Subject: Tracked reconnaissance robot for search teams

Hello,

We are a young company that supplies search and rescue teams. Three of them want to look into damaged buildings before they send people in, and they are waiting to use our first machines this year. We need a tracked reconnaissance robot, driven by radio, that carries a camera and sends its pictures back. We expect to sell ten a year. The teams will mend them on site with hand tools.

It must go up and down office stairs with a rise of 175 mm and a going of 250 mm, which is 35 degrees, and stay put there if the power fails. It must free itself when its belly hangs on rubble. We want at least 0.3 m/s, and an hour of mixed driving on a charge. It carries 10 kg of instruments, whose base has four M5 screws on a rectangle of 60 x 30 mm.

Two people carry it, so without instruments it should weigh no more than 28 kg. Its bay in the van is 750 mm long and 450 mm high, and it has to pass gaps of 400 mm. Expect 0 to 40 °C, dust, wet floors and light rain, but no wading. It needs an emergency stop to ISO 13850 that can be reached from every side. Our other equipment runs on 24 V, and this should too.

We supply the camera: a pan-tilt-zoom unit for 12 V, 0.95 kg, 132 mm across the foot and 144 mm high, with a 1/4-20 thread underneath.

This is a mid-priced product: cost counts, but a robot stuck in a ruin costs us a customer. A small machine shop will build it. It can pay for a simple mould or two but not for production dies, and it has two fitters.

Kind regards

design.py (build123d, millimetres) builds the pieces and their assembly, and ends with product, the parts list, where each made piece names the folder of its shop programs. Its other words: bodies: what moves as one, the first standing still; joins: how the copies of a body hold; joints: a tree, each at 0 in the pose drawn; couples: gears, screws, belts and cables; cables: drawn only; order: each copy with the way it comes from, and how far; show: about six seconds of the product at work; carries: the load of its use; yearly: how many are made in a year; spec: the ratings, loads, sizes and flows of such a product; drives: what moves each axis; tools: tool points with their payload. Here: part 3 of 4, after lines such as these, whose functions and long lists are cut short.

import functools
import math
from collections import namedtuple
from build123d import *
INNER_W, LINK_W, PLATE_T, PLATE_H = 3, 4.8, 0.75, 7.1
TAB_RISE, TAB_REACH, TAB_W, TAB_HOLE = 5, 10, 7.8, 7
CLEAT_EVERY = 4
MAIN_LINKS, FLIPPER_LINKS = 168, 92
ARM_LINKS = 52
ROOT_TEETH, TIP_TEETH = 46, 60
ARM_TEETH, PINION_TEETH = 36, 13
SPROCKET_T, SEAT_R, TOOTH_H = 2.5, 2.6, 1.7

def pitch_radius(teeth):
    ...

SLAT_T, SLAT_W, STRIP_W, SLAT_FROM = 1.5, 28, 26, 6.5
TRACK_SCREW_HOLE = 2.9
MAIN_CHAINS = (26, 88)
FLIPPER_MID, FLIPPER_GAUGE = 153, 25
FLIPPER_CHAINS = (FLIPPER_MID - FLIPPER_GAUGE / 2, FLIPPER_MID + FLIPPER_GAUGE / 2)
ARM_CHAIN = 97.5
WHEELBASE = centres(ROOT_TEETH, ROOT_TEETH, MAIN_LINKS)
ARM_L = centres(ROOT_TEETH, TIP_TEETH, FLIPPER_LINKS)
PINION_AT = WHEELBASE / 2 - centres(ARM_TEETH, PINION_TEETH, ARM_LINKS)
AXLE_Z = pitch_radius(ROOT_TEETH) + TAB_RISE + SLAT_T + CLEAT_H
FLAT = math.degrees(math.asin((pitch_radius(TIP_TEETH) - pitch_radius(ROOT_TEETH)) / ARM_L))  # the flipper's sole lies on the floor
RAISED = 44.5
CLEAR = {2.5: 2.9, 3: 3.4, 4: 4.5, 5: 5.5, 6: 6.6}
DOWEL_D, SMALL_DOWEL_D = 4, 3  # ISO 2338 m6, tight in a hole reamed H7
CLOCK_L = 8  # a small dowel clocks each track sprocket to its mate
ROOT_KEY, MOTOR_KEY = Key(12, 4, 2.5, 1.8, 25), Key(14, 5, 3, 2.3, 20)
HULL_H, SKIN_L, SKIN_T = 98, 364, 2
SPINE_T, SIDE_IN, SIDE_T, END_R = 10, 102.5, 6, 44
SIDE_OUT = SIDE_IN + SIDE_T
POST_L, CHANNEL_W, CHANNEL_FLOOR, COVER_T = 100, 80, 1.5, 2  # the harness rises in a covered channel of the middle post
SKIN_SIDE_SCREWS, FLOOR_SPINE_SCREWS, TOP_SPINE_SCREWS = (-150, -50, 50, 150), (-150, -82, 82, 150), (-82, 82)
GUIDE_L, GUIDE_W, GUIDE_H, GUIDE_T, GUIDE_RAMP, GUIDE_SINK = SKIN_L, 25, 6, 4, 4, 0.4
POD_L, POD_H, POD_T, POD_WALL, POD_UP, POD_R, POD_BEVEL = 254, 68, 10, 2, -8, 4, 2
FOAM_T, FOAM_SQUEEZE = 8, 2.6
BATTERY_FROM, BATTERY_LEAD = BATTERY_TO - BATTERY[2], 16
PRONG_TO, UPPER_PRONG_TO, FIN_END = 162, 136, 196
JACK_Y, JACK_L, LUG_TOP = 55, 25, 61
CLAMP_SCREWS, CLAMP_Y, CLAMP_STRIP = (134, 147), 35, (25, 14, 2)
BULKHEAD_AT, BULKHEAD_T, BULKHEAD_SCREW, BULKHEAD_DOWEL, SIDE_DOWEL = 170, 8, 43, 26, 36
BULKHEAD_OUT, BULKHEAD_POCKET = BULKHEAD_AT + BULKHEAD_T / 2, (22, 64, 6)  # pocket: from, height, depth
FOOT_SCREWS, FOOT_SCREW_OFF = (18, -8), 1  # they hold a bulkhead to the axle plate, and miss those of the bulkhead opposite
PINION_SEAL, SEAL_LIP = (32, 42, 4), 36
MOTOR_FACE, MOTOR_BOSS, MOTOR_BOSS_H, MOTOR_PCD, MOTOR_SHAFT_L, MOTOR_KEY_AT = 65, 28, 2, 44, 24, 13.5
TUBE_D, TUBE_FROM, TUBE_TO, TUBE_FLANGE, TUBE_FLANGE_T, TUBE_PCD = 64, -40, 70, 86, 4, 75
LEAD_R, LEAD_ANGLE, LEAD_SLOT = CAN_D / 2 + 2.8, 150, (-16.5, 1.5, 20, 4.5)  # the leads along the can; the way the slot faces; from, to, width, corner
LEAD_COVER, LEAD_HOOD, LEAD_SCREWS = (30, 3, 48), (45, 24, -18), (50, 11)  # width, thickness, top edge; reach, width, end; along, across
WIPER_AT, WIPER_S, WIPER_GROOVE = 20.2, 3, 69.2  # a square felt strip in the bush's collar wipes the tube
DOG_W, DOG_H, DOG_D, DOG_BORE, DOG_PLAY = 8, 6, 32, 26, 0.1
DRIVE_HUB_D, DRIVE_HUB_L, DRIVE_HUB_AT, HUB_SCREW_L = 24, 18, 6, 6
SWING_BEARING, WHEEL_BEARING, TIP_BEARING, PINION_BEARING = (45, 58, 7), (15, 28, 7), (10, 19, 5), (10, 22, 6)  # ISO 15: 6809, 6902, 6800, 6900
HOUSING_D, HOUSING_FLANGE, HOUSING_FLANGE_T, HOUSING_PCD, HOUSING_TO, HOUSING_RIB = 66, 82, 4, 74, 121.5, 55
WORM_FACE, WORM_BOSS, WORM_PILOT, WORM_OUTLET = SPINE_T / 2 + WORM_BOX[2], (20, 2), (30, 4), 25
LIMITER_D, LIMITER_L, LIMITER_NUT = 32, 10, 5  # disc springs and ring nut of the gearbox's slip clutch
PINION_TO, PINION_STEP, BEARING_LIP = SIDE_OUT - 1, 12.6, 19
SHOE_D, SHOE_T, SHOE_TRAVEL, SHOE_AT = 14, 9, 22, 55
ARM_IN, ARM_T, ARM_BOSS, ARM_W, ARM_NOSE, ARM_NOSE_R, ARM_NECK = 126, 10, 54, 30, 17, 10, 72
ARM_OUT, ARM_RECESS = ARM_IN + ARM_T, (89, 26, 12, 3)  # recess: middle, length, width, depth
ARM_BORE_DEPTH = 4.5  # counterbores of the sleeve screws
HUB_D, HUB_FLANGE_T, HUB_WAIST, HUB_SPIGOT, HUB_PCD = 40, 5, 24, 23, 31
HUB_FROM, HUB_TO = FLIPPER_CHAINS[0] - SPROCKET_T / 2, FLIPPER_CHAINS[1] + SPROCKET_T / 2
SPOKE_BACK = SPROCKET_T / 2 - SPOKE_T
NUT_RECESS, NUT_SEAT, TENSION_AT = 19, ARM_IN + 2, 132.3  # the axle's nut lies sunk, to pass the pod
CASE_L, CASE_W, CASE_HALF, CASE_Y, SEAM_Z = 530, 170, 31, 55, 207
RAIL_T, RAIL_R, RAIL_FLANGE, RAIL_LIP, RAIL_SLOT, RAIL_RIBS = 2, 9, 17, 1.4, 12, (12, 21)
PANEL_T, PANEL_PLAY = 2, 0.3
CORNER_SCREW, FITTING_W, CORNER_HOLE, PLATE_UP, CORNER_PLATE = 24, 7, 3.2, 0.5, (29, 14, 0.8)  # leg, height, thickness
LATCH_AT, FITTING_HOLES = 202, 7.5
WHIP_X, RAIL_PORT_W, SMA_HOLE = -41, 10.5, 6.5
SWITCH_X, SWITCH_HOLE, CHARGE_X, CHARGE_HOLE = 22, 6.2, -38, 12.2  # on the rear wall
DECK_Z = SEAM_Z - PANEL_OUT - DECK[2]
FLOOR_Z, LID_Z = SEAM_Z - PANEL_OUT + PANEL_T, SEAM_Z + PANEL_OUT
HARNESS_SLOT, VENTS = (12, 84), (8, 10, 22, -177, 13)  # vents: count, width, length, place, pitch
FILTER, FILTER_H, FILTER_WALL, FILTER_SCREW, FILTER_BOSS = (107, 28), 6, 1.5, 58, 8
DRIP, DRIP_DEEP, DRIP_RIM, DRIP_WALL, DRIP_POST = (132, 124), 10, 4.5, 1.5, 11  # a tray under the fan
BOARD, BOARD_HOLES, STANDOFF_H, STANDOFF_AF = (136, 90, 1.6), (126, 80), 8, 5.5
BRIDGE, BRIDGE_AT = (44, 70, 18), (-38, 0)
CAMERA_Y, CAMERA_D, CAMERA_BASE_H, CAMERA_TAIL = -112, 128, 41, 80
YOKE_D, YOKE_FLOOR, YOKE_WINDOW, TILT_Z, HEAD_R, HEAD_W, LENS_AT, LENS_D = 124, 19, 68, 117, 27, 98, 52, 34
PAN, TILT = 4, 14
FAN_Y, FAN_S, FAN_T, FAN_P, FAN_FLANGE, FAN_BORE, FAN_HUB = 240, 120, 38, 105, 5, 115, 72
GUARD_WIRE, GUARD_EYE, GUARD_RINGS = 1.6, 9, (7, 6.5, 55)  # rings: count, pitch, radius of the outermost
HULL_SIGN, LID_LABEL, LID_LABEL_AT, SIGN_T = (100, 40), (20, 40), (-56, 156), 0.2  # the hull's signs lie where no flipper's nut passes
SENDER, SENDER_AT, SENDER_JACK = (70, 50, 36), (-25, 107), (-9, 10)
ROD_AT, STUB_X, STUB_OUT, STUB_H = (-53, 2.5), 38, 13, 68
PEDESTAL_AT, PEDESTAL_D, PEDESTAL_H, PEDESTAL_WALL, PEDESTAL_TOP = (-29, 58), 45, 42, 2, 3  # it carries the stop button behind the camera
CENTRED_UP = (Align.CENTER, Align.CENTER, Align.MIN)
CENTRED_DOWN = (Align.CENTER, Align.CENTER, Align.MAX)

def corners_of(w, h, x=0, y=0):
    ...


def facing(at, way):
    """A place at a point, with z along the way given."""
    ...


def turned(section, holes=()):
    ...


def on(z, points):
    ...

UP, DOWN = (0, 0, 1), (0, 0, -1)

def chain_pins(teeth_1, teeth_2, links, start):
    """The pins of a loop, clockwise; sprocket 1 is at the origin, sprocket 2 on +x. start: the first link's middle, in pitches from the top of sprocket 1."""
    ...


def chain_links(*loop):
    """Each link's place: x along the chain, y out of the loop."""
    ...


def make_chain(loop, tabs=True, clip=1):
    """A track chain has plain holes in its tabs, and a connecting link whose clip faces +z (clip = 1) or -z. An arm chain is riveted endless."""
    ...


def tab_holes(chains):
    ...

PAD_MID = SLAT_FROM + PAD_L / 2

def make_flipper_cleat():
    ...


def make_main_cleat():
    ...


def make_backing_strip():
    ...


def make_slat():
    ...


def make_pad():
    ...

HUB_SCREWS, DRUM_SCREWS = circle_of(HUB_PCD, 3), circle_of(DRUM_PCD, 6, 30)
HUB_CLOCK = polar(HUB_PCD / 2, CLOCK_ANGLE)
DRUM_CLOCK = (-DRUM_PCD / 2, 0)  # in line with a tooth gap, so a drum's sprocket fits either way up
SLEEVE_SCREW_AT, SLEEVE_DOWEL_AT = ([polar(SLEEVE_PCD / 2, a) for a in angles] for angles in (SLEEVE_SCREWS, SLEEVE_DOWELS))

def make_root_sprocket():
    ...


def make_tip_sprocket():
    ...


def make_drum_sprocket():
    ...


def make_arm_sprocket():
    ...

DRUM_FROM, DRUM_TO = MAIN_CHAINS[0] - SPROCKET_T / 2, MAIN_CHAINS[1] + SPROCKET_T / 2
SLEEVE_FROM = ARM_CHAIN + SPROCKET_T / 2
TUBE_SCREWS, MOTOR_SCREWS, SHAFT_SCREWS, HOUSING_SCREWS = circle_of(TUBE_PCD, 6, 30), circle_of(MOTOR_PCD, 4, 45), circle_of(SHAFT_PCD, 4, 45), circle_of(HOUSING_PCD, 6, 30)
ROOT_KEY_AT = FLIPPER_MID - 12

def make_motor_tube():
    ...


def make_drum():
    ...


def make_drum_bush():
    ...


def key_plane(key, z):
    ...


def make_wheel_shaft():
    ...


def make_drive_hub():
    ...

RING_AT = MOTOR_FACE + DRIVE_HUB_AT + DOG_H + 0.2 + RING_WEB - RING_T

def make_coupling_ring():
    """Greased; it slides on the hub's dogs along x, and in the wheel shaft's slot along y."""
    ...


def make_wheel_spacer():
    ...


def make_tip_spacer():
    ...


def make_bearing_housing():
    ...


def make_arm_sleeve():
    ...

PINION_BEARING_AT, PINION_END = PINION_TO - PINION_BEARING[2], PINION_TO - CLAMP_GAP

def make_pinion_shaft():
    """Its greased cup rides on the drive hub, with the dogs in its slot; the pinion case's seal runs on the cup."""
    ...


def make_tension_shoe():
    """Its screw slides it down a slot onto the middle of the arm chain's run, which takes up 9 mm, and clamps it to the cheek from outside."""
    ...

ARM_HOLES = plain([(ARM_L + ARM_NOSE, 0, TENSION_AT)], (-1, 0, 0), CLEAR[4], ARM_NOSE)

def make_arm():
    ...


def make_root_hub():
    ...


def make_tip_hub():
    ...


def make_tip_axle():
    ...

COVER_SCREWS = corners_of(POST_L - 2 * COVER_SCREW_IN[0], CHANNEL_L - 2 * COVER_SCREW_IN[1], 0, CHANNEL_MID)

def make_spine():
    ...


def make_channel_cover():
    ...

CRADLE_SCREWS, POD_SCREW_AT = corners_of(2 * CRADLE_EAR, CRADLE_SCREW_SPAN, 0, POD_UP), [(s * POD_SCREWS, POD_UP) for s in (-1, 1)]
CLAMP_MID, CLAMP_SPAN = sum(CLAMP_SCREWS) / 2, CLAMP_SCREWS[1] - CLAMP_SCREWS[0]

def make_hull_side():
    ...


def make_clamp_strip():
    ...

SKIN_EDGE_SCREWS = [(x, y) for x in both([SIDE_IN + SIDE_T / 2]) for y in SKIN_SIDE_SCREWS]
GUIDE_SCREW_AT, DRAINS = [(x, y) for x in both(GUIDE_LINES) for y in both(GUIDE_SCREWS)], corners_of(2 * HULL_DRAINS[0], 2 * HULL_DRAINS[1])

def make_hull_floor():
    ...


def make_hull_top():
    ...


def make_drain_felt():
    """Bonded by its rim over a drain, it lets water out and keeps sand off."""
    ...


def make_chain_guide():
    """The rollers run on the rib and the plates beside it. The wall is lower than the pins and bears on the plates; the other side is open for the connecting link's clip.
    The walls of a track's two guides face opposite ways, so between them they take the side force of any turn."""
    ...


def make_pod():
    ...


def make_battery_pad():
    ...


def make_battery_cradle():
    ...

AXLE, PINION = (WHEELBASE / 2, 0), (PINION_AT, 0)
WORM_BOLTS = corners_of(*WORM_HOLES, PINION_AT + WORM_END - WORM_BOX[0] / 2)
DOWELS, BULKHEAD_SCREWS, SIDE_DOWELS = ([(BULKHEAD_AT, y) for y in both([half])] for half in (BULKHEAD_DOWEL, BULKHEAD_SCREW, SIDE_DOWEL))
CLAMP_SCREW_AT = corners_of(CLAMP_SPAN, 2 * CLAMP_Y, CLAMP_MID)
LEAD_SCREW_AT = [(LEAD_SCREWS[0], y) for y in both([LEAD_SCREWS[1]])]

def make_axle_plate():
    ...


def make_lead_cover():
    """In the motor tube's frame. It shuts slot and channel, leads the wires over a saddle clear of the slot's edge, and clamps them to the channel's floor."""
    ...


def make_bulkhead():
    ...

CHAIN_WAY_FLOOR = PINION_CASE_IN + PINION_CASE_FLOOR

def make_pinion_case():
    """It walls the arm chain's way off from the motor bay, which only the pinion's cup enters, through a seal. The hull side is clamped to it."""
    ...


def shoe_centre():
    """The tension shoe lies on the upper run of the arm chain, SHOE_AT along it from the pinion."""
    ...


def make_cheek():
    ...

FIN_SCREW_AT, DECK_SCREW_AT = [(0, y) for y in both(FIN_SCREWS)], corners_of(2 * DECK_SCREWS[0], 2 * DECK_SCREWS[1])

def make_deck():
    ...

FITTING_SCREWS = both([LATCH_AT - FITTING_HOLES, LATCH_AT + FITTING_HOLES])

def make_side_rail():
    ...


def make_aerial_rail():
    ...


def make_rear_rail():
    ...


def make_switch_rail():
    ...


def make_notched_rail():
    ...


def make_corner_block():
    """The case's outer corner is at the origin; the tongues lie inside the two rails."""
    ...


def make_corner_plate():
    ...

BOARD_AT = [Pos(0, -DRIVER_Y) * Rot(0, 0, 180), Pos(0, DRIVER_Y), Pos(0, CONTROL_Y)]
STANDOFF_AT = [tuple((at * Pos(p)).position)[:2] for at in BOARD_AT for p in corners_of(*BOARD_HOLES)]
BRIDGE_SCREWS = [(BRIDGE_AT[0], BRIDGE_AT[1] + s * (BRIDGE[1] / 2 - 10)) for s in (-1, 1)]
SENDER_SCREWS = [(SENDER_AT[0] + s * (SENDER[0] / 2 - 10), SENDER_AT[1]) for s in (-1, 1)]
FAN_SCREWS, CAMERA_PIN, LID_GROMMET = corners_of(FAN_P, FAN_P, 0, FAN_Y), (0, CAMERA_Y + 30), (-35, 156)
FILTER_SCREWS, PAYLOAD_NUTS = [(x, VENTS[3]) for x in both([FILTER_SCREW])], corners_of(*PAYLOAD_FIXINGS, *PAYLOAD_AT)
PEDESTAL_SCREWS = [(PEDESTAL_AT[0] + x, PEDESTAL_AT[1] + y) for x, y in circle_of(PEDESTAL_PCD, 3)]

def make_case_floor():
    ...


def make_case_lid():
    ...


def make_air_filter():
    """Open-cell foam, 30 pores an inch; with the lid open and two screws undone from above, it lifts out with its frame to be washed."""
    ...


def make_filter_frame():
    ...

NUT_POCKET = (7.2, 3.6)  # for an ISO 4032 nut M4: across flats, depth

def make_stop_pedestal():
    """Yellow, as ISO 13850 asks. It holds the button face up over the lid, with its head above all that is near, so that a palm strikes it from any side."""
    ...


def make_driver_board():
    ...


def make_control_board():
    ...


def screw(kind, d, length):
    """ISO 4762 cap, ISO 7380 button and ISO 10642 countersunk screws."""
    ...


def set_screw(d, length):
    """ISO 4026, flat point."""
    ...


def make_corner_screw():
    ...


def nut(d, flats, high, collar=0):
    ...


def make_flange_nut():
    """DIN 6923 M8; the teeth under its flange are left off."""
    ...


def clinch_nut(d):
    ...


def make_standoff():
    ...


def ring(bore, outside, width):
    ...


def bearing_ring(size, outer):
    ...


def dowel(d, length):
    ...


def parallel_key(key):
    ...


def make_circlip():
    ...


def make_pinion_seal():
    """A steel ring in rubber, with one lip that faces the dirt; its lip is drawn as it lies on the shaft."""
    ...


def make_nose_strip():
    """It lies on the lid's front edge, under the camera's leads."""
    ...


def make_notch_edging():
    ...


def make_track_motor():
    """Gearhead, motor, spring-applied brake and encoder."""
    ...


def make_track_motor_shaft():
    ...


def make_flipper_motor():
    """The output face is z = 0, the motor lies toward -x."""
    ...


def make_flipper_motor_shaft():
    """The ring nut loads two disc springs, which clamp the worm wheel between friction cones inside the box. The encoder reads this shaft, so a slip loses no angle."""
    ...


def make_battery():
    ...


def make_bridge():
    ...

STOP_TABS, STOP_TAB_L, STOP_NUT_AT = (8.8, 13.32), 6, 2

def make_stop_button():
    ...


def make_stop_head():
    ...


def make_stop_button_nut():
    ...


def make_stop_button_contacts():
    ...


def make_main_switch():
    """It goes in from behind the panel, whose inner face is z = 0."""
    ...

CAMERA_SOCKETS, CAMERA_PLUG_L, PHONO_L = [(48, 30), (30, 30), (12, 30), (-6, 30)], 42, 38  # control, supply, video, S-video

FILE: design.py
def make_fan_rotor():
    with BuildPart() as blade:
        with Locations(Pos(FAN_BORE / 4, 0, 16) * Rot(38, 0, 0)):
            Box(FAN_BORE / 2, 40, 1.4)
    with BuildPart() as rotor:
        with PolarLocations(0, 7):
            add(blade.part)
        Cylinder(FAN_BORE / 2 - 1.5, FAN_T, align=CENTRED_UP, mode=Mode.INTERSECT)
        with Locations((0, 0, 2)):
            Cylinder(FAN_HUB / 2 - 3, FAN_T - 6.5, align=CENTRED_UP)
        with Locations((0, 0, FAN_T - 4)):
            Cylinder(8.05, 14, align=CENTRED_DOWN, mode=Mode.SUBTRACT)
    return rotor.part


def make_fan_guard():
    """Its rings lie 5 mm apart, on two cross wires that end in flat eyes over the fan's corners. The wires are drawn square."""
    count, pitch, r = GUARD_RINGS
    with BuildPart() as guard:
        with BuildSketch():
            for angle in (45, -45):
                Rectangle(FAN_P * math.sqrt(2), GUARD_WIRE, rotation=angle)
            with Locations(*corners_of(FAN_P, FAN_P)):
                Circle(GUARD_EYE / 2)
                Circle(CLEAR[4] / 2, mode=Mode.SUBTRACT)
        extrude(amount=GUARD_WIRE)
        with BuildSketch(Plane.XY.offset(0.75 * GUARD_WIRE)):
            for k in range(count):
                Circle(r - k * pitch + GUARD_WIRE / 2)
                Circle(r - k * pitch - GUARD_WIRE / 2, mode=Mode.SUBTRACT)
        extrude(amount=GUARD_WIRE)
    return guard.part


def sticker(long, wide):
    """A printed sign; its words are left off."""
    with BuildPart() as film:
        with BuildSketch():
            RectangleRounded(long, wide, 3)
        extrude(amount=SIGN_T)
    return film.part


def make_video_sender():
    with BuildPart() as box:
        Box(*SENDER, align=CENTRED_UP)
        fillet(box.edges().filter_by(Axis.Z), 3)
        chamfer(box.edges().group_by(Axis.Z)[-1], 1)
        with Locations(facing((SENDER[0] / 2, *SENDER_JACK), (1, 0, 0))):
            Cylinder(5.5, 15, align=CENTRED_UP)
            Cylinder(4.15, 22, align=CENTRED_UP)  # phono socket, IEC 60603-14
        with Locations(*[(x - SENDER_AT[0], 0) for x, _ in SENDER_SCREWS]):
            Hole(1.5, 6)
    return box.part


def make_phono_plug():
    return turned([(4.15, 0), (6.5, 0), (6.5, 14), (5, 22), (3.2, PHONO_L), (0, PHONO_L), (0, 7), (4.15, 7)])


def make_camera_plug():
    return turned([(0, -8), (4, -8), (4, 0), (7, 0), (7, 26), (4, 32), (3, CAMERA_PLUG_L), (0, CAMERA_PLUG_L)])


def aerial(length, foot, tip):
    """A rubber aerial on its SMA bulkhead socket, 1/4-36 UNS."""
    return turned([(0, -8), (3.17, -8), (3.17, 0), (foot / 2, 0), (foot / 2, 14), (foot / 2 - 1, 16), (foot / 2 - 1, 0.4 * length), (tip / 2, 0.45 * length), (tip / 2, length - 1), (tip / 2 - 1, length), (0, length)])


def make_stub_aerial():
    """Its knuckle stands out from the rear wall, and the stub rises along y."""
    with BuildPart() as stub:
        Cylinder(3.17, 8, align=CENTRED_DOWN)
        Cylinder(4.5, STUB_OUT + 4.5, align=CENTRED_UP)
        with Locations(facing((0, 0, STUB_OUT), (0, 1, 0))):
            Cylinder(4, 0.45 * STUB_H, align=CENTRED_UP)
            Cylinder(3.2, STUB_H, align=CENTRED_UP)
        fillet(stub.edges().group_by(Axis.Y)[-1], 1.5)
    return stub.part


def fitting_plate(sign):
    """The screwed plate of a latch, catch or hinge: y is up from the seam, z out of the case."""
    with BuildPart() as base:
        with BuildSketch():
            with Locations((0, sign * (FITTING_W + 0.5))):
                RectangleRounded(2 * FITTING_HOLES + 7, 2 * FITTING_W - 1, 2.5)
            with Locations(*[(s * FITTING_HOLES, sign * FITTING_W) for s in (-1, 1)]):
                Circle(TRACK_SCREW_HOLE / 2, mode=Mode.SUBTRACT)
        extrude(amount=1)
    return base.part


def make_latch():
    """Shut: the lever lies past dead centre, and the bail pulls on the catch's hook."""
    base = fitting_plate(-1)
    with BuildPart() as latch:
        add(base)
        with BuildSketch(Plane.YZ):
            Polygon((-3, 1), (-2, 6), (-6, 8), (-24, 7), (-30, 8), (-30, 6.8), (-24, 5), (-14, 1), align=None)
        extrude(amount=3.2, both=True)
        with BuildSketch(Plane.XY.offset(3)):
            with Locations((0, -1.7)):
                RectangleRounded(9.4, 22.6, 2.5)
                RectangleRounded(6.4, 19.4, 1, mode=Mode.SUBTRACT)
        extrude(amount=1.6)
    return latch.part


def make_catch():
    base = fitting_plate(1)
    with BuildPart() as catch:
        add(base)
        with BuildSketch(Plane.YZ):
            Polygon((4, 1), (8, 1), (8, 5), (9.5, 5.4), (9, 6.6), (5, 6), align=None)
        extrude(amount=2.2, both=True)
    return catch.part


def hinge_leaf(sign, knuckles):
    base = fitting_plate(sign)
    with BuildPart() as leaf:
        add(base)
        for x in knuckles:
            with Locations((x, sign * 1.25, 0)):
                Box(5, 2.5, 1.5, align=CENTRED_UP)
            with Locations(facing((x, 0, 2.8), (1, 0, 0))):
                Cylinder(2, 5)
        with Locations(facing((0, 0, 2.8), (1, 0, 0))):
            Cylinder(0.9 if sign < 0 else 0.95, 15.4, mode=Mode.ADD if sign < 0 else Mode.SUBTRACT)
    return leaf.part


# ---------------------------------------------------------------- where the copies stand, and the order in which they go in

# A track is wrapped open and closed with its connecting links, so it also comes off for work on guides and skins.
# Every screw in a tapped hole goes in with medium thread-locking compound, but for those that set a chain's tension or hold the filter.
PLACES, BODIES, JOINS, ORDER, STRANDS = {}, {"hull": []}, [], [], {}
TRACK_SCREW, TRACK_NUT = "Button screw M2.5x6", "Lock nut M2.5"


def fit(piece, at, body="hull"):
    PLACES.setdefault(piece, []).append(at)
    copy = f"{piece}-{len(PLACES[piece])}"
    BODIES.setdefault(body, []).append(copy)
    return copy


def toward(frame, way=UP):
    return [round(v, 5) for v in (frame * Pos(way)).position - frame.position]


def point(frame, *at):
    return [round(v, 3) for v in (frame * Pos(*at)).position]


def put(steps, copies, frame=Location(), way=UP, travel=40):
    steps.append({"put": copies if isinstance(copies, list) else [copies], "from": toward(frame, way), "travel": travel})
    return copies


def bolt(steps, kind, d, length, frame, points, way=UP, body="hull"):
    """Screws whose heads bear at the points and face the way given."""
    return put(steps, [fit(f"{kind.capitalize()} screw M{d}x{length}", frame * facing(p, way), body) for p in points], frame, way, length + 3)


def clinch(steps, d, sheet, frame, points, way):
    JOINS.extend([nut, sheet, "press"] for nut in put(steps, [fit(f"Clinch nut M{d}", frame * facing(p, way)) for p in points], frame, way, 5))


def group(name, steps, frame=Location(), way=UP, travel=100, into=ORDER):
    into.append({"group": name, "steps": steps})
    put(into, "@" + name, frame, way, travel)


def bearing(name, at, outer_body, inner_body):
    return [fit(f"{name} outer ring", at, outer_body), fit(f"{name} inner ring", at, inner_body)]


def spin(angle):
    return Rot(0, 0, angle)


def nearest_gap(gap, teeth, wanted):
    return gap + round((wanted - gap) * teeth / 360) * 360 / teeth


# A side's frame stands midway between the axles: x toward the driven axle, y up, z outward. The two sides are the same, turned half round.
SIDES = {"left": Plane((0, 0, AXLE_Z), (0, 1, 0), (1, 0, 0)).location, "right": Plane((0, 0, AXLE_Z), (0, -1, 0), (-1, 0, 0)).location}
MAIN_LOOPS = {side: (ROOT_TEETH, ROOT_TEETH, MAIN_LINKS, start) for side, start in (("left", 1.4), ("right", 2.1))}
# side, driven end (1) or idle end (-1), the arm's angle, where its first cleat lies, and how the spokes of root and tip wheel stand
POSE = {
    "front left": ("left", -1, 180 - FLAT, 0.6, 82, 100),
    "front right": ("right", 1, RAISED, 2.7, 90, 104),
    "rear left": ("left", 1, FLAT, 2.7, 75, 110),
    "rear right": ("right", -1, 180 - FLAT, 0.6, 82, 100),
}

class Corner:
    """One end of an axle, with its frames and with every sprocket's teeth in its chain."""

    def __init__(self, name, side, end, swing, first_cleat, root_spoke, tip_spoke):
        self.name, self.side, self.end = name, side, end
        self.wheel, self.arm, self.tip, self.pinion = (f"{name} {what}" for what in ("wheel", "flipper", "tip", "pinion"))
        self.axle = SIDES[side] * Pos(end * WHEELBASE / 2, 0)
        self.away = SIDES[side] * spin(90 - 90 * end)
        gap = self.gap(MAIN_LOOPS[side], WHEELBASE * (end > 0))
        # The wheel shaft goes into its drum in one of two ways, which put the root sprockets half a pitch apart.
        seated = lambda angle: (90 + FLAT + swing - angle) * ROOT_TEETH / 360 + 0.5
        off = lambda quarter: math.remainder(seated(gap + quarter) - first_cleat, 1)
        quarter = min((0, 90), key=lambda angle: abs(off(angle)))
        self.drum_at, self.arm_at = self.axle * spin(nearest_gap(gap, ROOT_TEETH, root_spoke - quarter)), self.axle * spin(swing)
        self.wheel_at = self.drum_at * spin(quarter)
        self.loop = (ROOT_TEETH, TIP_TEETH, FLIPPER_LINKS, first_cleat + off(quarter))
        self.stub_at = self.arm_at * Pos(ARM_L, 0)
        self.tip_at = self.stub_at * spin(nearest_gap(self.gap(self.loop, ARM_L), TIP_TEETH, tip_spoke - swing))
        inward = 90 + 90 * end
        lean = math.degrees(math.asin((pitch_radius(ARM_TEETH) - pitch_radius(PINION_TEETH)) / (WHEELBASE / 2 - PINION_AT)))
        self.arm_loop = (ARM_TEETH, PINION_TEETH, ARM_LINKS, (90 - lean + inward - swing) * ARM_TEETH / 360 % 1 + 0.5)
        self.chain_at = self.axle * spin(inward)
        self.pinion_at = self.chain_at * Pos(WHEELBASE / 2 - PINION_AT, 0) * spin(self.gap(self.arm_loop, WHEELBASE / 2 - PINION_AT))

    @staticmethod
    def gap(loop, centre):
        """The angle of a roller that is seated on the far side of the sprocket at x = centre."""
        pin = max(chain_pins(*loop), key=lambda p: p.X if centre else -p.X)
        return math.degrees(math.atan2(pin.Y, pin.X - centre))


CORNERS = [Corner(name, *pose) for name, pose in POSE.items()]
LEFT = SIDES["left"]
Z = lambda z: Pos(0, 0, z)


def fit_key(steps, key, shaft, frame, z, body):
    piece = f"Key {key.width}x{key.width}x{key.length}"
    JOINS.append([put(steps, fit(piece, frame * key_plane(key, z).location, body), frame, (1, 0, 0), key.sunk + 1), shaft, "press"])


def fit_drive_hub(steps, shaft, face, body):
    fit_key(steps, MOTOR_KEY, shaft, face, MOTOR_KEY_AT, body)
    hub_at, key_top = face * Z(DRIVE_HUB_AT), MOTOR_KEY.shaft / 2 - MOTOR_KEY.sunk + MOTOR_KEY.width
    put(steps, fit("Drive hub", hub_at, body), face, travel=25)
    put(steps, fit("Set screw M3x6", hub_at * facing((key_top + HUB_SCREW_L, 0, DOG_H / 2), (1, 0, 0)), body), face, (1, 0, 0), 10)


def fit_clock_pin(steps, hub, frame, at, face, way, body):
    """It is pressed in until its outer end stands at z = face."""
    JOINS.append([put(steps, fit("Dowel 3x8", frame * facing((*at, face), -Vector(way)), body), frame, way, 10), hub, "press"])


def fit_motors(unit, frame, driven, corners):
    for c in corners:
        face = Z(WORM_FACE)
        c.motor = [fit("Flipper motor", c.away * Pos(PINION) * face), fit("Flipper motor shaft", c.pinion_at * face, c.pinion)]
        steps = [{"put": c.motor}]
        fit_drive_hub(steps, c.motor[1], c.pinion_at * face * Z(LIMITER_L), c.pinion)
        group(f"{c.name} worm drive", steps, c.axle, into=unit)
    bolt(unit, "cap", 5, 100, frame, on(WORM_FACE, WORM_BOLTS))
    put(unit, [fit("Lock nut M5", frame * facing((*p, -WORM_FACE), DOWN)) for p in WORM_BOLTS], frame, DOWN, 15)
    c, tube_at = driven, driven.axle * spin(LEAD_ANGLE)
    steps = [{"put": [fit("Motor tube", tube_at)]}]
    c.track_motor = put(steps, [fit("Track motor", tube_at * Z(MOTOR_FACE)), fit("Track motor shaft", c.wheel_at * Z(MOTOR_FACE), c.wheel)], c.axle, DOWN, 140)
    bolt(steps, "sunk", 5, 12, tube_at, on(TUBE_TO, MOTOR_SCREWS))
    fit_drive_hub(steps, c.track_motor[1], c.wheel_at * Z(MOTOR_FACE), c.wheel)
    group(f"{c.name} axle", steps, c.axle, travel=110, into=unit)
    bolt(unit, "cap", 4, 12, tube_at, on(SPINE_T / 2 + TUBE_FLANGE_T, TUBE_SCREWS))
    put(unit, fit("Coupling ring", c.wheel_at * Z(RING_AT), c.wheel), c.axle, travel=20)
    # The leads are drawn out through the tube's slot and laid into the channel, which cover and bulkhead then close.
    unit.append({"put": [fit("Lead cover", tube_at)], "path": [toward(tube_at, (6, 0, 0)), toward(tube_at, (0, 0, -100))]})
    bolt(unit, "button", 3, 8, tube_at, on(-SPINE_T / 2 - LEAD_COVER[1], LEAD_SCREW_AT), DOWN)


def fit_bulkhead(unit, c):
    across = Plane(point(c.away, BULKHEAD_AT, 0, 0), toward(c.away), toward(c.away, (-1, 0, 0))).location
    bulkhead = put(unit, fit("Bulkhead", across), c.axle, travel=20)
    bolt(unit, "cap", 3, 25, across, [(BULKHEAD_POCKET[0], y, FOOT_SCREW_OFF) for y in FOOT_SCREWS], (1, 0, 0))
    JOINS.extend([pin, bulkhead, "press"] for pin in put(unit, [fit("Dowel 3x30", c.away * Pos(*p, SIDE_OUT - 30)) for p in SIDE_DOWELS], c.axle, travel=15))
    steps = [{"put": [case := fit("Pinion case", c.away)]}]
    JOINS.append([put(steps, fit("Pinion seal", c.away * Pos(*PINION, CHAIN_WAY_FLOOR - PINION_SEAL[2])), c.axle, travel=20), case, "press"])
    group(f"{c.name} pinion case", steps, c.axle, travel=30, into=unit)
    c.pinion_shaft = put(unit, fit("Pinion shaft", c.pinion_at, c.pinion), c.axle, travel=50)


def fit_drum(unit, c):
    steps = [{"put": [drum := fit("Drum", c.drum_at, c.wheel)]}]
    c.shaft = put(steps, fit("Wheel shaft", c.wheel_at, c.wheel), c.axle, DOWN, 150)
    bolt(steps, "sunk", 4, 12, c.drum_at, on(DRUM_TO, SHAFT_SCREWS), body=c.wheel)
    JOINS.append([put(steps, fit("Drum bush", c.drum_at, c.wheel), c.axle, DOWN, 20), drum, "snap"])
    steps.append({"put": [fit("Felt wiper", c.drum_at * Z(WIPER_AT), c.wheel)], "in_place": "wound"})
    c.drum_sprockets = []
    for z, way, face in ((MAIN_CHAINS[0], DOWN, DRUM_FROM), (MAIN_CHAINS[1], UP, DRUM_TO)):
        fit_clock_pin(steps, drum, c.drum_at, DRUM_CLOCK, face, way, c.wheel)
        c.drum_sprockets.append(put(steps, fit("Drum sprocket", c.drum_at * Z(z), c.wheel), c.axle, way, 85))
        bolt(steps, "button", 4, 10, c.drum_at, on(face, DRUM_SCREWS), way, c.wheel)
    group(f"{c.name} drum", steps, c.axle, into=unit)


def fit_bearing_pair(steps, name, holder, frame, places, bodies, spacer=None):
    """The outer rings are pressed home on the bench, with the spacer between the inner ones."""
    for z, way in zip(places, (DOWN, UP)):
        outer, _ = put(steps, bearing(name, frame * Z(z), *bodies), frame, way, 12)
        JOINS.append([outer, holder, "press"])
        if spacer and way == DOWN:
            put(steps, fit(spacer[0], frame * Z(z + spacer[1]), bodies[1]), frame, travel=25)


def fit_sleeve(unit, c):
    steps = [{"put": [sleeve := fit("Arm sleeve", c.arm_at, c.arm)]}]
    c.sleeve = sleeve
    fit_bearing_pair(steps, "Wheel bearing", sleeve, c.axle, (SLEEVE_FROM, ARM_IN - WHEEL_BEARING[2]), (c.arm, c.wheel), ("Wheel spacer", WHEEL_BEARING[2]))
    JOINS.extend([pin, sleeve, "press"] for pin in put(steps, [fit("Dowel 4x36", c.arm_at * Pos(*p, SLEEVE_FROM - SPROCKET_T - 0.5), c.arm) for p in SLEEVE_DOWEL_AT], c.axle))
    c.arm_sprocket = put(steps, fit("Arm sprocket", c.arm_at * Z(ARM_CHAIN), c.arm), c.axle, DOWN, 10)
    bolt(steps, "button", 4, 10, c.arm_at, on(SLEEVE_FROM - SPROCKET_T, SLEEVE_SCREW_AT), DOWN, c.arm)
    group(f"{c.name} sleeve", steps, c.axle, travel=80, into=unit)
    c.arm_chain = fit(f"Arm chain {c.name}", c.chain_at * Z(ARM_CHAIN))
    unit.append({"put": [c.arm_chain], "in_place": "wound"})  # laid round pinion and sprocket as these go on


def fit_cheek(unit, c):
    steps = [{"put": [cheek := fit("Cheek", c.away)]}]
    outer, _ = put(steps, bearing("Pinion bearing", c.away * Pos(*PINION, PINION_BEARING_AT), "hull", c.pinion), c.axle, DOWN, 12)
    JOINS.append([outer, cheek, "press"])
    housing = put(steps, fit("Bearing housing", c.axle), c.axle, travel=10)
    bolt(steps, "button", 4, 10, c.axle, on(SIDE_OUT + HOUSING_FLANGE_T, HOUSING_SCREWS))
    fit_bearing_pair(steps, "Swing bearing", housing, c.axle, (SIDE_IN, HOUSING_TO - SWING_BEARING[2]), ("hull", c.arm))
    shoe_at = SIDES[c.side] * Pos(c.end * shoe_centre().X, shoe_centre().Y)
    put(steps, fit("Tension shoe", shoe_at * Z(SIDE_IN - SHOE_T)), shoe_at, DOWN, 10)
    put(steps, fit("Washer M6", shoe_at * Z(SIDE_OUT)), shoe_at, travel=5)
    bolt(steps, "button", 6, 16, shoe_at, [(0, 0, SIDE_OUT + 1.6)])
    group(f"{c.name} cheek", steps, c.axle, travel=115, into=unit)
    bolt(unit, "sunk", 4, 30, c.away, on(SIDE_OUT, BULKHEAD_SCREWS))
    put(unit, fit("Large washer M4", c.pinion_at * Z(PINION_TO), c.pinion), c.axle, travel=5)
    bolt(unit, "button", 4, 8, c.pinion_at, [(0, 0, PINION_TO + 1)], body=c.pinion)
    JOINS.append([put(unit, fit("Circlip", c.arm_at * Z(HOUSING_TO), c.arm), c.axle, travel=50), c.sleeve, "snap"])


def fit_unit(side, frame):
    """The drive unit at the end where this side's track is driven."""
    driven, idle = (next(c for c in CORNERS if (c.side == side) == (end > 0) and c.end == end) for end in (1, -1))
    unit = [{"put": [web := fit("Axle plate", frame)]}]
    fit_motors(unit, frame, driven, (driven, idle))
    JOINS.extend([pin, web, "press"] for pin in put(unit, [fit("Dowel 4x28", frame * Pos(*p, -14)) for p in DOWELS], frame))
    for c in (driven, idle):
        fit_bulkhead(unit, c)
        fit_drum(unit, c)
        fit_sleeve(unit, c)
        fit_cheek(unit, c)
    group(f"{driven.name.split()[0]} drive unit", unit, frame, (1, 0, 0), 220)
    # With the unit's eight clamp screws eased, a key through the gap between the tracks turns this screw, 0.8 mm a turn. It then stays as a stop against the tracks' pull.
    put(ORDER, fit("Jack screw", frame * facing((FIN_END + JACK_L, JACK_Y, 0), (1, 0, 0))), frame, (1, 0, 0), JACK_L)


def fit_side(side, frame):
    steps = [{"put": [fit("Hull side", frame)]}]
    put(steps, fit("Battery cradle", frame * Pos(0, POD_UP)), frame, DOWN, 10)
    bolt(steps, "button", 4, 10, frame, on(SIDE_IN - 4, CRADLE_SCREWS), DOWN)
    group(f"{side} side", steps, frame, travel=115)
    # Four screws clamp each corner, with 170 N m of friction against the 110 of a blow that slips its flipper; tongue and fork back them up.
    put(ORDER, [fit("Clamp strip", frame * Pos(*p, SIDE_OUT)) for p in corners_of(2 * CLAMP_MID, 2 * CLAMP_Y)], frame, travel=10)
    bolt(ORDER, "cap", 5, 20, frame, on(SIDE_OUT + CLAMP_STRIP[2], [(s * x, y) for s in (-1, 1) for x, y in CLAMP_SCREW_AT]))
    put(ORDER, fit("Battery", frame * Pos(0, POD_UP, BATTERY_FROM)), frame, travel=70)
    steps = [{"put": [pod := fit("Pod", frame * Pos(0, POD_UP, SIDE_OUT))]}]
    JOINS.append([put(steps, fit("Battery pad", frame * Pos(0, POD_UP, SIDE_OUT + POD_T - POD_WALL - FOAM_T)), frame, DOWN, 12), pod, "glue"])
    JOINS.append([put(steps, fit("Hull sign", frame * Pos(0, POD_UP, SIDE_OUT + POD_T)), frame, travel=10), pod, "glue"])
    group(f"{side} pod", steps, frame, travel=20)
    bolt(ORDER, "sunk", 4, 16, frame, on(SIDE_OUT + POD_T, POD_SCREW_AT))


def fit_skins():
    for piece, turn, spine_screws in (("Hull floor", 180, FLOOR_SPINE_SCREWS), ("Hull top", 0, TOP_SPINE_SCREWS)):
        frame = Z(AXLE_Z) * Rot(0, turn, 0) * Z(HULL_H / 2)
        steps = [{"put": [skin := fit(piece, frame)]}]
        clinch(steps, 3, skin, frame, on(0, GUIDE_SCREW_AT), DOWN)
        if piece == "Hull floor":
            JOINS.extend([felt, skin, "glue"] for felt in put(steps, [fit("Drain felt", frame * facing((*p, 0), DOWN)) for p in DRAINS], frame, DOWN, 5))
        group(piece.lower(), steps, frame, travel=50)
        bolt(ORDER, "button", 3, 8, frame, on(SKIN_T, SKIN_EDGE_SCREWS + [(0, y) for y in spine_screws]))
        guides = [(side * x, side * turn) for side in (-1, 1) for x, turn in zip(MAIN_CHAINS, (-90, 90))]
        put(ORDER, [fit("Chain guide", frame * Pos(x, 0, SKIN_T) * spin(turn)) for x, turn in guides], frame, travel=20)
        bolt(ORDER, "sunk", 3, 10, frame, on(SKIN_T + GUIDE_H - GUIDE_SINK, GUIDE_SCREW_AT))


def fit_track(strands, frame, loop, carrier, rubbers, chains, body):
    """Treads that face the same way go on together. Carrier and rubbers are each a piece and its place across the track; a rubber also has its join."""
    ORDER.append({"put": strands, "in_place": "wound"})
    facing_ways = {}
    for link in chain_links(*loop)[::CLEAT_EVERY]:
        at = frame * link * Plane((0, TAB_RISE, 0), UP, (0, 1, 0)).location
        facing_ways.setdefault(tuple(round(v, 3) + 0.0 for v in toward(at)), []).append(at)
    for treads in facing_ways.values():
        holes = [at * Pos(p) for at in treads for p in tab_holes(chains)]
        ORDER.append({"put": [fit(TRACK_NUT, at * Z(-PLATE_T) * Rot(180, 0, 30), body) for at in holes], "path": [toward(treads[0], (0, TAB_W, 0)), toward(treads[0], (0, 0, 24))]})
        carriers = put(ORDER, [fit(carrier[0], at * Pos(carrier[1], 0), body) for at in treads], treads[0], travel=24)
        # The rubber is bonded to its metal beforehand, on the bench
        bonded = [[fit(piece, at * Pos(x, 0, SLAT_T), body), metal, join] for at, metal in zip(treads, carriers) for piece, x, join in rubbers]
        JOINS.extend(bonded)
        put(ORDER, [rubber for rubber, _, _ in bonded], treads[0], travel=24)
        put(ORDER, [fit(TRACK_SCREW, at * Z(SLAT_T), body) for at in holes], treads[0], travel=24)


def fit_main_track(side, frame):
    """The chains, bought as a matched set of four, stand at their new length here, with both drive units right in. Their clips face away from the track's middle."""
    frame = frame * Pos(-WHEELBASE / 2, 0)
    STRANDS[side] = [fit(f"Main chain {side}{which}", frame * Z(z)) for which, z in zip((" inner", ""), MAIN_CHAINS)]
    fit_track(STRANDS[side], frame, MAIN_LOOPS[side], ("Slat", 0), [("Pad", PAD_MID, "glue"), ("Main cleat", MAIN_CHAINS[1], "overmould")], MAIN_CHAINS, "hull")


def fit_wheel(steps, hub, sprocket_piece, frame, body):
    sprockets = []
    for z, turn in zip(FLIPPER_CHAINS, (180, 0)):
        at = frame * Z(z) * Rot(turn, 0, 0)
        fit_clock_pin(steps, hub, at, HUB_CLOCK, SPOKE_BACK - HUB_FLANGE_T + CLOCK_L, UP, body)
        sprockets.append(put(steps, fit(sprocket_piece, at, body), at, travel=20))
        bolt(steps, "button", 4, 10, at, on(SPROCKET_T / 2, HUB_SCREWS), body=body)
    return sprockets


def fit_flipper(c):
    steps = [{"put": [fit("Arm", c.arm_at, c.arm)]}]
    put(steps, fit("Tip axle", c.stub_at, c.arm), c.axle, travel=20)
    bolt(steps, "button", 4, 20, c.arm_at, [ARM_HOLES[0]["at"]], (1, 0, 0), c.arm)
    put(steps, fit("Flange nut", c.stub_at * facing((0, 0, NUT_SEAT), DOWN), c.arm), c.axle, DOWN, 12)
    group(f"{c.name} arm", steps, c.axle, travel=60)
    bolt(ORDER, "cap", 4, 12, c.arm_at, on(ARM_OUT - ARM_BORE_DEPTH, SLEEVE_SCREW_AT), body=c.arm)
    fit_key(ORDER, ROOT_KEY, c.shaft, c.wheel_at, ROOT_KEY_AT, c.wheel)
    steps = [{"put": [hub := fit("Root hub", c.wheel_at, c.wheel)]}]
    c.root_sprockets = fit_wheel(steps, hub, "Root sprocket", c.wheel_at, c.wheel)
    group(f"{c.name} root wheel", steps, c.axle, travel=50)
    put(ORDER, fit("Large washer M5", c.axle * Z(HUB_TO), c.wheel), c.axle, travel=5)
    bolt(ORDER, "button", 5, 10, c.axle, [(0, 0, HUB_TO + 1.2)], body=c.wheel)
    steps = [{"put": [hub := fit("Tip hub", c.tip_at, c.tip)]}]
    fit_bearing_pair(steps, "Tip bearing", hub, c.stub_at, (HUB_FROM, HUB_TO - TIP_BEARING[2]), (c.tip, c.arm), ("Tip spacer", TIP_BEARING[2]))
    c.tip_sprockets = fit_wheel(steps, hub, "Tip sprocket", c.tip_at, c.tip)
    group(f"{c.name} tip wheel", steps, c.axle, travel=40)
    put(ORDER, fit("Washer M6", c.stub_at * Z(HUB_TO), c.arm), c.axle, travel=5)
    bolt(ORDER, "button", 6, 12, c.stub_at, [(0, 0, HUB_TO + 1.6)], body=c.arm)
    c.chains = [fit(f"Flipper chain {c.name}", c.arm_at * Z(z), c.arm) for z in FLIPPER_CHAINS]
    fit_track(c.chains, c.arm_at, c.loop, ("Backing strip", FLIPPER_MID), [("Flipper cleat", FLIPPER_MID, "overmould")], FLIPPER_CHAINS, c.arm)


LID, TRAY = Pos(0, CASE_Y, SEAM_Z), Pos(0, CASE_Y, SEAM_Z) * Rot(0, 180, 0)
ON_FLOOR, ON_LID = Z(FLOOR_Z), Z(LID_Z)
CAMERA_AT = ON_LID * Pos(0, CAMERA_Y)
HEAD_AT = CAMERA_AT * spin(PAN) * Z(TILT_Z) * Rot(-TILT, 0, 0)
FAN_AT, SENDER_ON = ON_LID * Pos(0, FAN_Y), ON_LID * Pos(SENDER_AT)
PHONO_AT = SENDER_ON * facing((SENDER[0] / 2 + 15, *SENDER_JACK), (1, 0, 0))
CAMERA_PLUG_AT = [CAMERA_AT * facing((x, CAMERA_TAIL, z), (0, 1, 0)) for x, z in CAMERA_SOCKETS]
WHIP_AT = facing((WHIP_X, CASE_Y - CASE_L / 2, SEAM_Z - RAIL_PORT_W), (0, -1, 0))
STOP_AT = ON_LID * Pos(*PEDESTAL_AT, PEDESTAL_H)
SWITCH_AT = Plane((SWITCH_X, CASE_Y + CASE_L / 2 - RAIL_T, SEAM_Z + RAIL_PORT_W), (1, 0, 0), (0, 1, 0)).location
CHARGE_AT = Plane((CHARGE_X, CASE_Y + CASE_L / 2 - RAIL_T, SEAM_Z + RAIL_PORT_W), (1, 0, 0), (0, 1, 0)).location
STUB_AT = Plane((STUB_X, CASE_Y + CASE_L / 2, SEAM_Z + RAIL_PORT_W), (-1, 0, 0), (0, 1, 0)).location
BOARDS_AT = [Z(FLOOR_Z + STANDOFF_H) * at for at in BOARD_AT]


def fit_case_half(half, panel, front, rear):
    steps = [{"put": [panel]}]
    for piece, out, reach in ((front, (0, -1, 0), CASE_L), (rear, (0, 1, 0), CASE_L), ("Side rail", (1, 0, 0), CASE_W), ("Side rail", (-1, 0, 0), CASE_W)):
        inward = -Vector(out)
        at = half * Plane(inward * (-reach / 2), inward, inward.cross(Vector(UP))).location
        wall = put(steps, fit(piece, at), half, out, 15)
        if piece == "Side rail":
            clinch(steps, 2.5, wall, at, [(RAIL_T, FITTING_W, z) for z in FITTING_SCREWS], (1, 0, 0))
        if piece == "Notched rail":
            JOINS.append([put(steps, fit("Notch edging", at), half, DOWN, 20), wall, "glue"])
            JOINS.append([put(steps, fit("Nose strip", at), at, (-1, 1, 0), 10), wall, "glue"])
    for turn, (i, j) in enumerate(((-1, -1), (1, -1), (1, 1), (-1, 1))):
        corner = half * Pos(i * CASE_W / 2, j * CASE_L / 2) * spin(90 * turn)
        put(steps, fit("Corner block", corner), half, DOWN)
        put(steps, fit("Corner plate", corner), corner, (-1, -1, 0), 15)
        for at, way in (((CORNER_SCREW, -CORNER_PLATE[2], FITTING_W), (0, -1, 0)), ((-CORNER_PLATE[2], CORNER_SCREW, FITTING_W), (-1, 0, 0))):
            put(steps, fit("Corner screw", corner * facing(at, way)), corner, way, 12)
    return steps


def fit_aerial(steps, piece, at):
    put(steps, fit(piece, at), at, travel=12)
    put(steps, fit("Aerial nut", at * facing((0, 0, -PANEL_T), DOWN)), at, DOWN, 8)


def fit_case():
    put(ORDER, fit("Deck", Z(DECK_Z)))
    steps = fit_case_half(TRAY, fit("Case floor", Z(FLOOR_Z - PANEL_T)), "Aerial rail", "Rear rail")
    clinch(steps, 3, "Case floor-1", ON_FLOOR, on(-PANEL_T, FILTER_SCREWS), DOWN)
    put(steps, [fit("Standoff", ON_FLOOR * Pos(p)) for p in STANDOFF_AT])
    put(steps, fit("Radio bridge", ON_FLOOR * Pos(BRIDGE_AT)))
    bolt(steps, "button", 3, 5, ON_FLOOR, on(-PANEL_T, STANDOFF_AT + BRIDGE_SCREWS), DOWN)
    fit_aerial(steps, "Whip aerial", WHIP_AT)
    group("tray", steps)
    bolt(ORDER, "button", 5, 16, ON_FLOOR, on(0, FIN_SCREW_AT))
    bolt(ORDER, "button", 4, 6, ON_FLOOR, on(0, DECK_SCREW_AT))
    put(ORDER, [fit(piece, at) for piece, at in zip(("Driver board", "Driver board", "Control board"), BOARDS_AT)])
    bolt(ORDER, "button", 3, 5, ON_FLOOR, on(STANDOFF_H + BOARD[2], STANDOFF_AT))
    steps = [{"put": [holder := fit("Filter frame", ON_FLOOR * Pos(0, VENTS[3]))]}]
    JOINS.append([put(steps, fit("Air filter", ON_FLOOR * Pos(0, VENTS[3])), way=DOWN, travel=12), holder, "glue"])
    group("filter", steps, travel=40)
    bolt(ORDER, "button", 3, 12, ON_FLOOR, on(FILTER_H + FILTER_WALL, FILTER_SCREWS))
    steps = fit_case_half(LID, fit("Case lid", Z(LID_Z - PANEL_T)), "Notched rail", "Switch rail")
    put(steps, fit("Main switch", SWITCH_AT), SWITCH_AT, DOWN, 22)
    put(steps, fit("Switch nut", SWITCH_AT * Z(RAIL_T)), SWITCH_AT, travel=20)
    put(steps, fit("Charge socket", CHARGE_AT), CHARGE_AT, DOWN, 15)
    put(steps, fit("Charge socket nut", CHARGE_AT * Z(RAIL_T)), CHARGE_AT, travel=12)
    clinch(steps, 5, "Case lid-1", ON_LID, on(-PANEL_T, PAYLOAD_NUTS), DOWN)
    for piece, at in (("Grommet", LID_GROMMET), ("Stop grommet", PEDESTAL_AT)):
        JOINS.append([put(steps, fit(piece, ON_LID * Pos(at)), travel=12), "Case lid-1", "snap"])
    stop = [{"put": [fit("Stop pedestal", ON_LID * Pos(PEDESTAL_AT))]}]
    put(stop, [fit("Stop button", STOP_AT), fit("Stop button head", STOP_AT)])
    put(stop, fit("Stop button nut", STOP_AT * Z(STOP_NUT_AT - PEDESTAL_TOP)), way=DOWN, travel=PEDESTAL_H)
    put(stop, fit("Stop button contacts", STOP_AT), way=DOWN, travel=PEDESTAL_H)
    group("stop", stop, travel=20, into=steps)
    put(steps, [fit("Corner screw", ON_LID * facing((*p, -PANEL_T), DOWN)) for p in PEDESTAL_SCREWS], way=DOWN, travel=12)
    put(steps, [fit("Fan frame", FAN_AT), fit("Fan rotor", FAN_AT, "fan")])
    put(steps, fit("Drip tray", FAN_AT * Z(-PANEL_T)), way=DOWN)
    put(steps, [fit("Nut M4", ON_LID * facing((*p, NUT_POCKET[1] - DRIP_DEEP - PANEL_T), DOWN)) for p in FAN_SCREWS], way=DOWN, travel=8)
    for x, y in FAN_SCREWS:  # they go in between the fan's flanges and bear on the lower one; the key passes through the upper hole
        steps.append({"put": [fit("Button screw M4x20", ON_LID * Pos(x, y, FAN_FLANGE))], "path": [[0, 0, 21], [x / 2, (y - FAN_Y) / 2, 0]]})
    # The guard goes on last, as it covers the holes for that key. Its nuts go in between the flanges.
    put(steps, fit("Fan guard", FAN_AT * Z(FAN_T)))
    bolt(steps, "cap", 4, 12, ON_LID, on(FAN_T + GUARD_WIRE, FAN_SCREWS))
    for x, y in FAN_SCREWS:
        steps.append({"put": [fit("Nut M4", ON_LID * facing((x, y, FAN_T - FAN_FLANGE), DOWN))], "path": [[0, 0, -6], [x / 2, (y - FAN_Y) / 2, 0]]})
    JOINS.append([put(steps, fit("Lid label", ON_LID * Pos(*LID_LABEL_AT)), travel=10), "Case lid-1", "glue"])
    put(steps, fit("Video sender", SENDER_ON))
    bolt(steps, "button", 3, 5, ON_LID, on(-PANEL_T, SENDER_SCREWS), DOWN)
    JOINS.append([put(steps, fit("Phono plug", PHONO_AT), PHONO_AT, travel=12), "Video sender-1", "press"])
    put(steps, [fit("Camera base", CAMERA_AT), fit("Camera window", CAMERA_AT), fit("Camera yoke", CAMERA_AT * spin(PAN), "pan"), fit("Camera head", HEAD_AT, "tilt"),
                fit("Camera lens", HEAD_AT * facing((0, 10 - LENS_AT, 0), (0, -1, 0)), "tilt")])
    put(steps, fit("Tripod screw", ON_LID * facing((0, CAMERA_Y, -PANEL_T), DOWN)), way=DOWN, travel=12)
    bolt(steps, "button", 4, 8, ON_LID, [(*CAMERA_PIN, -PANEL_T)], DOWN)
    JOINS.extend([plug, "Camera base-1", "press"] for plug in put(steps, [fit("Camera plug", at) for at in CAMERA_PLUG_AT], way=(0, 1, 0), travel=12))
    fit_aerial(steps, "Rod aerial", ON_LID * Pos(ROD_AT))
    fit_aerial(steps, "Stub aerial", STUB_AT)
    group("lid", steps)
    for side, pieces in ((1, ("Latch", "Catch")), (-1, ("Hinge lower leaf", "Hinge upper leaf"))):
        for y in (CASE_Y - LATCH_AT, CASE_Y + LATCH_AT):
            at = Plane((side * CASE_W / 2, y, SEAM_Z), (0, side, 0), (side, 0, 0)).location
            put(ORDER, [fit(piece, at) for piece in pieces], at, travel=10)
            bolt(ORDER, "button", 2.5, 5, at, on(1, corners_of(2 * FITTING_HOLES, 2 * FITTING_W)))


ORDER.append({"put": [fit("Spine", LEFT)]})
for side_name, side_frame in SIDES.items():
    fit_unit(side_name, side_frame)
# The leads are laid into the spine's channel with their plugs on, before it is covered.
put(ORDER, fit("Channel cover", LEFT * Z(SPINE_T / 2 - COVER_T)), LEFT, travel=20)
bolt(ORDER, "sunk", 3, 8, LEFT, on(SPINE_T / 2, COVER_SCREWS))
for side_name, side_frame in SIDES.items():
    fit_side(side_name, side_frame)
fit_skins()
for side_name, side_frame in SIDES.items():
    fit_main_track(side_name, side_frame)
for corner in CORNERS:
    fit_flipper(corner)
fit_case()
AT = {c.name: c for c in CORNERS}


def copies(piece, shape):
    return [at * shape for at in PLACES[piece]]


if __name__ == "__main__":
    assembly = Compound(children=[
        *copies("Spine", make_spine()),  # Spine
        *copies("Axle plate", make_axle_plate()),  # Axle plate
        *copies("Flipper motor", make_flipper_motor()),  # Flipper motor
        *copies("Flipper motor shaft", make_flipper_motor_shaft()),  # Flipper motor shaft
        *copies("Key 5x5x20", parallel_key(MOTOR_KEY)),  # Key 5x5x20
        *copies("Drive hub", make_drive_hub()),  # Drive hub
        *copies("Set screw M3x6", set_screw(3, HUB_SCREW_L)),  # Set screw M3x6
        *copies("Cap screw M5x100", screw("cap", 5, 100)),  # Cap screw M5x100
        *copies("Lock nut M5", nut(5, 8, 4.7, 1.5)),  # Lock nut M5
        *copies("Motor tube", make_motor_tube()),  # Motor tube
        *copies("Track motor", make_track_motor()),  # Track motor
        *copies("Track motor shaft", make_track_motor_shaft()),  # Track motor shaft
        *copies("Sunk screw M5x12", screw("sunk", 5, 12)),  # Sunk screw M5x12
        *copies("Cap screw M4x12", screw("cap", 4, 12)),  # Cap screw M4x12
        *copies("Coupling ring", make_coupling_ring()),  # Coupling ring
        *copies("Lead cover", make_lead_cover()),  # Lead cover
        *copies("Dowel 4x28", dowel(DOWEL_D, 28)),  # Dowel 4x28
        *copies("Bulkhead", make_bulkhead()),  # Bulkhead
        *copies("Cap screw M3x25", screw("cap", 3, 25)),  # Cap screw M3x25
        *copies("Dowel 3x30", dowel(SMALL_DOWEL_D, 30)),  # Dowel 3x30
        *copies("Pinion case", make_pinion_case()),  # Pinion case
        *copies("Pinion seal", make_pinion_seal()),  # Pinion seal
        *copies("Pinion shaft", make_pinion_shaft()),  # Pinion shaft

        *copies("Channel cover", make_channel_cover()),  # Channel cover
        *copies("Drum", make_drum()),  # Drum
        *copies("Wheel shaft", make_wheel_shaft()),  # Wheel shaft
        *copies("Drum bush", make_drum_bush()),  # Drum bush
        *copies("Felt wiper", ring(WIPER_GROOVE - 2 * WIPER_S, WIPER_GROOVE, WIPER_S)),  # Felt wiper
        *copies("Dowel 3x8", dowel(SMALL_DOWEL_D, CLOCK_L)),  # Dowel 3x8
        *copies("Drum sprocket", make_drum_sprocket()),  # Drum sprocket
        *copies("Button screw M4x10", screw("button", 4, 10)),  # Button screw M4x10
        *copies("Jack screw", set_screw(5, JACK_L)),  # Jack screw
        *copies("Arm sleeve", make_arm_sleeve()),  # Arm sleeve
        *copies("Wheel bearing outer ring", bearing_ring(WHEEL_BEARING, True)),  # Wheel bearing outer ring
        *copies("Wheel bearing inner ring", bearing_ring(WHEEL_BEARING, False)),  # Wheel bearing inner ring
        *copies("Wheel spacer", make_wheel_spacer()),  # Wheel spacer
        *copies("Dowel 4x36", dowel(DOWEL_D, 36)),  # Dowel 4x36
        *copies("Arm sprocket", make_arm_sprocket()),  # Arm sprocket
        *copies("Arm chain front left", make_chain(AT["front left"].arm_loop, tabs=False)),  # Arm chain front left
        *copies("Arm chain front right", make_chain(AT["front right"].arm_loop, tabs=False)),  # Arm chain front right
        *copies("Arm chain rear left", make_chain(AT["rear left"].arm_loop, tabs=False)),  # Arm chain rear left
        *copies("Arm chain rear right", make_chain(AT["rear right"].arm_loop, tabs=False)),  # Arm chain rear right
        *copies("Hull side", make_hull_side()),  # Hull side
        *copies("Clamp strip", make_clamp_strip()),  # Clamp strip
        *copies("Cap screw M5x20", screw("cap", 5, 20)),  # Cap screw M5x20
        *copies("Cheek", make_cheek()),  # Cheek
        *copies("Sunk screw M4x30", screw("sunk", 4, 30)),  # Sunk screw M4x30
        *copies("Pinion bearing outer ring", bearing_ring(PINION_BEARING, True)),  # Pinion bearing outer ring
        *copies("Pinion bearing inner ring", bearing_ring(PINION_BEARING, False)),  # Pinion bearing inner ring
        *copies("Bearing housing", make_bearing_housing()),  # Bearing housing
        *copies("Swing bearing outer ring", bearing_ring(SWING_BEARING, True)),  # Swing bearing outer ring
        *copies("Swing bearing inner ring", bearing_ring(SWING_BEARING, False)),  # Swing bearing inner ring
        *copies("Tension shoe", make_tension_shoe()),  # Tension shoe
        *copies("Button screw M6x16", screw("button", 6, 16)),  # Button screw M6x16
        *copies("Battery cradle", make_battery_cradle()),  # Battery cradle
        *copies("Sunk screw M4x12", screw("sunk", 4, 12)),  # Sunk screw M4x12
        *copies("Circlip", make_circlip()),  # Circlip
        *copies("Battery", make_battery()),  # Battery
        *copies("Pod", make_pod()),  # Pod
        *copies("Battery pad", make_battery_pad()),  # Battery pad
        *copies("Sunk screw M4x16", screw("sunk", 4, 16)),  # Sunk screw M4x16
        *copies("Hull floor", make_hull_floor()),  # Hull floor
        *copies("Drain felt", make_drain_felt()),  # Drain felt
        *copies("Clinch nut M3", clinch_nut(3)),  # Clinch nut M3
        *copies("Button screw M3x8", screw("button", 3, 8)),  # Button screw M3x8
        *copies("Chain guide", make_chain_guide()),  # Chain guide
        *copies("Sunk screw M3x10", screw("sunk", 3, 10)),  # Sunk screw M3x10
        *copies("Sunk screw M3x8", screw("sunk", 3, 8)),  # Sunk screw M3x8
        *copies("Hull top", make_hull_top()),  # Hull top
        *copies("Main chain left", make_chain(MAIN_LOOPS["left"])),  # Main chain left
        *copies("Main chain left inner", make_chain(MAIN_LOOPS["left"], clip=-1)),  # Main chain left inner
        *copies("Slat", make_slat()),  # Slat
        *copies("Pad", make_pad()),  # Pad
        *copies("Main cleat", make_main_cleat()),  # Main cleat
        *copies("Button screw M2.5x6", screw("button", 2.5, 6)),  # Button screw M2.5x6
        *copies("Lock nut M2.5", nut(2.5, 5, 2, 0.75)),  # Lock nut M2.5
        *copies("Main chain right", make_chain(MAIN_LOOPS["right"])),  # Main chain right
        *copies("Main chain right inner", make_chain(MAIN_LOOPS["right"], clip=-1)),  # Main chain right inner
        *copies("Arm", make_arm()),  # Arm
        *copies("Tip axle", make_tip_axle()),  # Tip axle
        *copies("Button screw M4x20", screw("button", 4, 20)),  # Button screw M4x20
        *copies("Flange nut", make_flange_nut()),  # Flange nut
        *copies("Key 4x4x25", parallel_key(ROOT_KEY)),  # Key 4x4x25
        *copies("Root hub", make_root_hub()),  # Root hub
        *copies("Root sprocket", make_root_sprocket()),  # Root sprocket
        *copies("Button screw M4x8", screw("button", 4, 8)),  # Button screw M4x8
        *copies("Large washer M4", ring(4.3, 12, 1)),  # Large washer M4
        *copies("Large washer M5", ring(5.3, 15, 1.2)),  # Large washer M5
        *copies("Button screw M5x10", screw("button", 5, 10)),  # Button screw M5x10
        *copies("Tip hub", make_tip_hub()),  # Tip hub
        *copies("Tip bearing outer ring", bearing_ring(TIP_BEARING, True)),  # Tip bearing outer ring
        *copies("Tip bearing inner ring", bearing_ring(TIP_BEARING, False)),  # Tip bearing inner ring
        *copies("Tip spacer", make_tip_spacer()),  # Tip spacer
        *copies("Tip sprocket", make_tip_sprocket()),  # Tip sprocket
        *copies("Washer M6", ring(6.4, 12, 1.6)),  # Washer M6
        *copies("Button screw M6x12", screw("button", 6, 12)),  # Button screw M6x12
        *copies("Flipper chain front left", make_chain(AT["front left"].loop)),  # Flipper chain front left
        *copies("Backing strip", make_backing_strip()),  # Backing strip
        *copies("Flipper cleat", make_flipper_cleat()),  # Flipper cleat
        *copies("Flipper chain front right", make_chain(AT["front right"].loop)),  # Flipper chain front right
        *copies("Flipper chain rear left", make_chain(AT["rear left"].loop)),  # Flipper chain rear left
        *copies("Flipper chain rear right", make_chain(AT["rear right"].loop)),  # Flipper chain rear right
        *copies("Deck", make_deck()),  # Deck
        *copies("Case floor", make_case_floor()),  # Case floor
        *copies("Aerial rail", make_aerial_rail()),  # Aerial rail
        *copies("Rear rail", make_rear_rail()),  # Rear rail
        *copies("Side rail", make_side_rail()),  # Side rail
        *copies("Clinch nut M2.5", clinch_nut(2.5)),  # Clinch nut M2.5
        *copies("Corner block", make_corner_block()),  # Corner block
        *copies("Corner plate", make_corner_plate()),  # Corner plate
        *copies("Corner screw", make_corner_screw()),  # Corner screw
        *copies("Standoff", make_standoff()),  # Standoff
        *copies("Radio bridge", make_bridge()),  # Radio bridge
        *copies("Button screw M3x5", screw("button", 3, 5)),  # Button screw M3x5
        *copies("Air filter", make_air_filter()),  # Air filter
        *copies("Filter frame", make_filter_frame()),  # Filter frame
        *copies("Button screw M3x12", screw("button", 3, 12)),  # Button screw M3x12
        *copies("Whip aerial", aerial(80, 10, 6.5)),  # Whip aerial
        *copies("Aerial nut", nut(6.34, 8, 2)),  # Aerial nut
        *copies("Stop pedestal", make_stop_pedestal()),  # Stop pedestal
        *copies("Stop button", make_stop_button()),  # Stop button
        *copies("Stop button head", make_stop_head()),  # Stop button head
        *copies("Stop button nut", make_stop_button_nut()),  # Stop button nut
        *copies("Stop button contacts", make_stop_button_contacts()),  # Stop button contacts
        *copies("Button screw M5x16", screw("button", 5, 16)),  # Button screw M5x16
        *copies("Button screw M4x6", screw("button", 4, 6)),  # Button screw M4x6
        *copies("Driver board", make_driver_board()),  # Driver board
        *copies("Control board", make_control_board()),  # Control board
        *copies("Case lid", make_case_lid()),  # Case lid
        *copies("Notched rail", make_notched_rail()),  # Notched rail
        *copies("Notch edging", make_notch_edging()),  # Notch edging
        *copies("Nose strip", make_nose_strip()),  # Nose strip
        *copies("Switch rail", make_switch_rail()),  # Switch rail
        *copies("Main switch", make_main_switch()),  # Main switch
        *copies("Switch nut", nut(6, 8, 2)),  # Switch nut
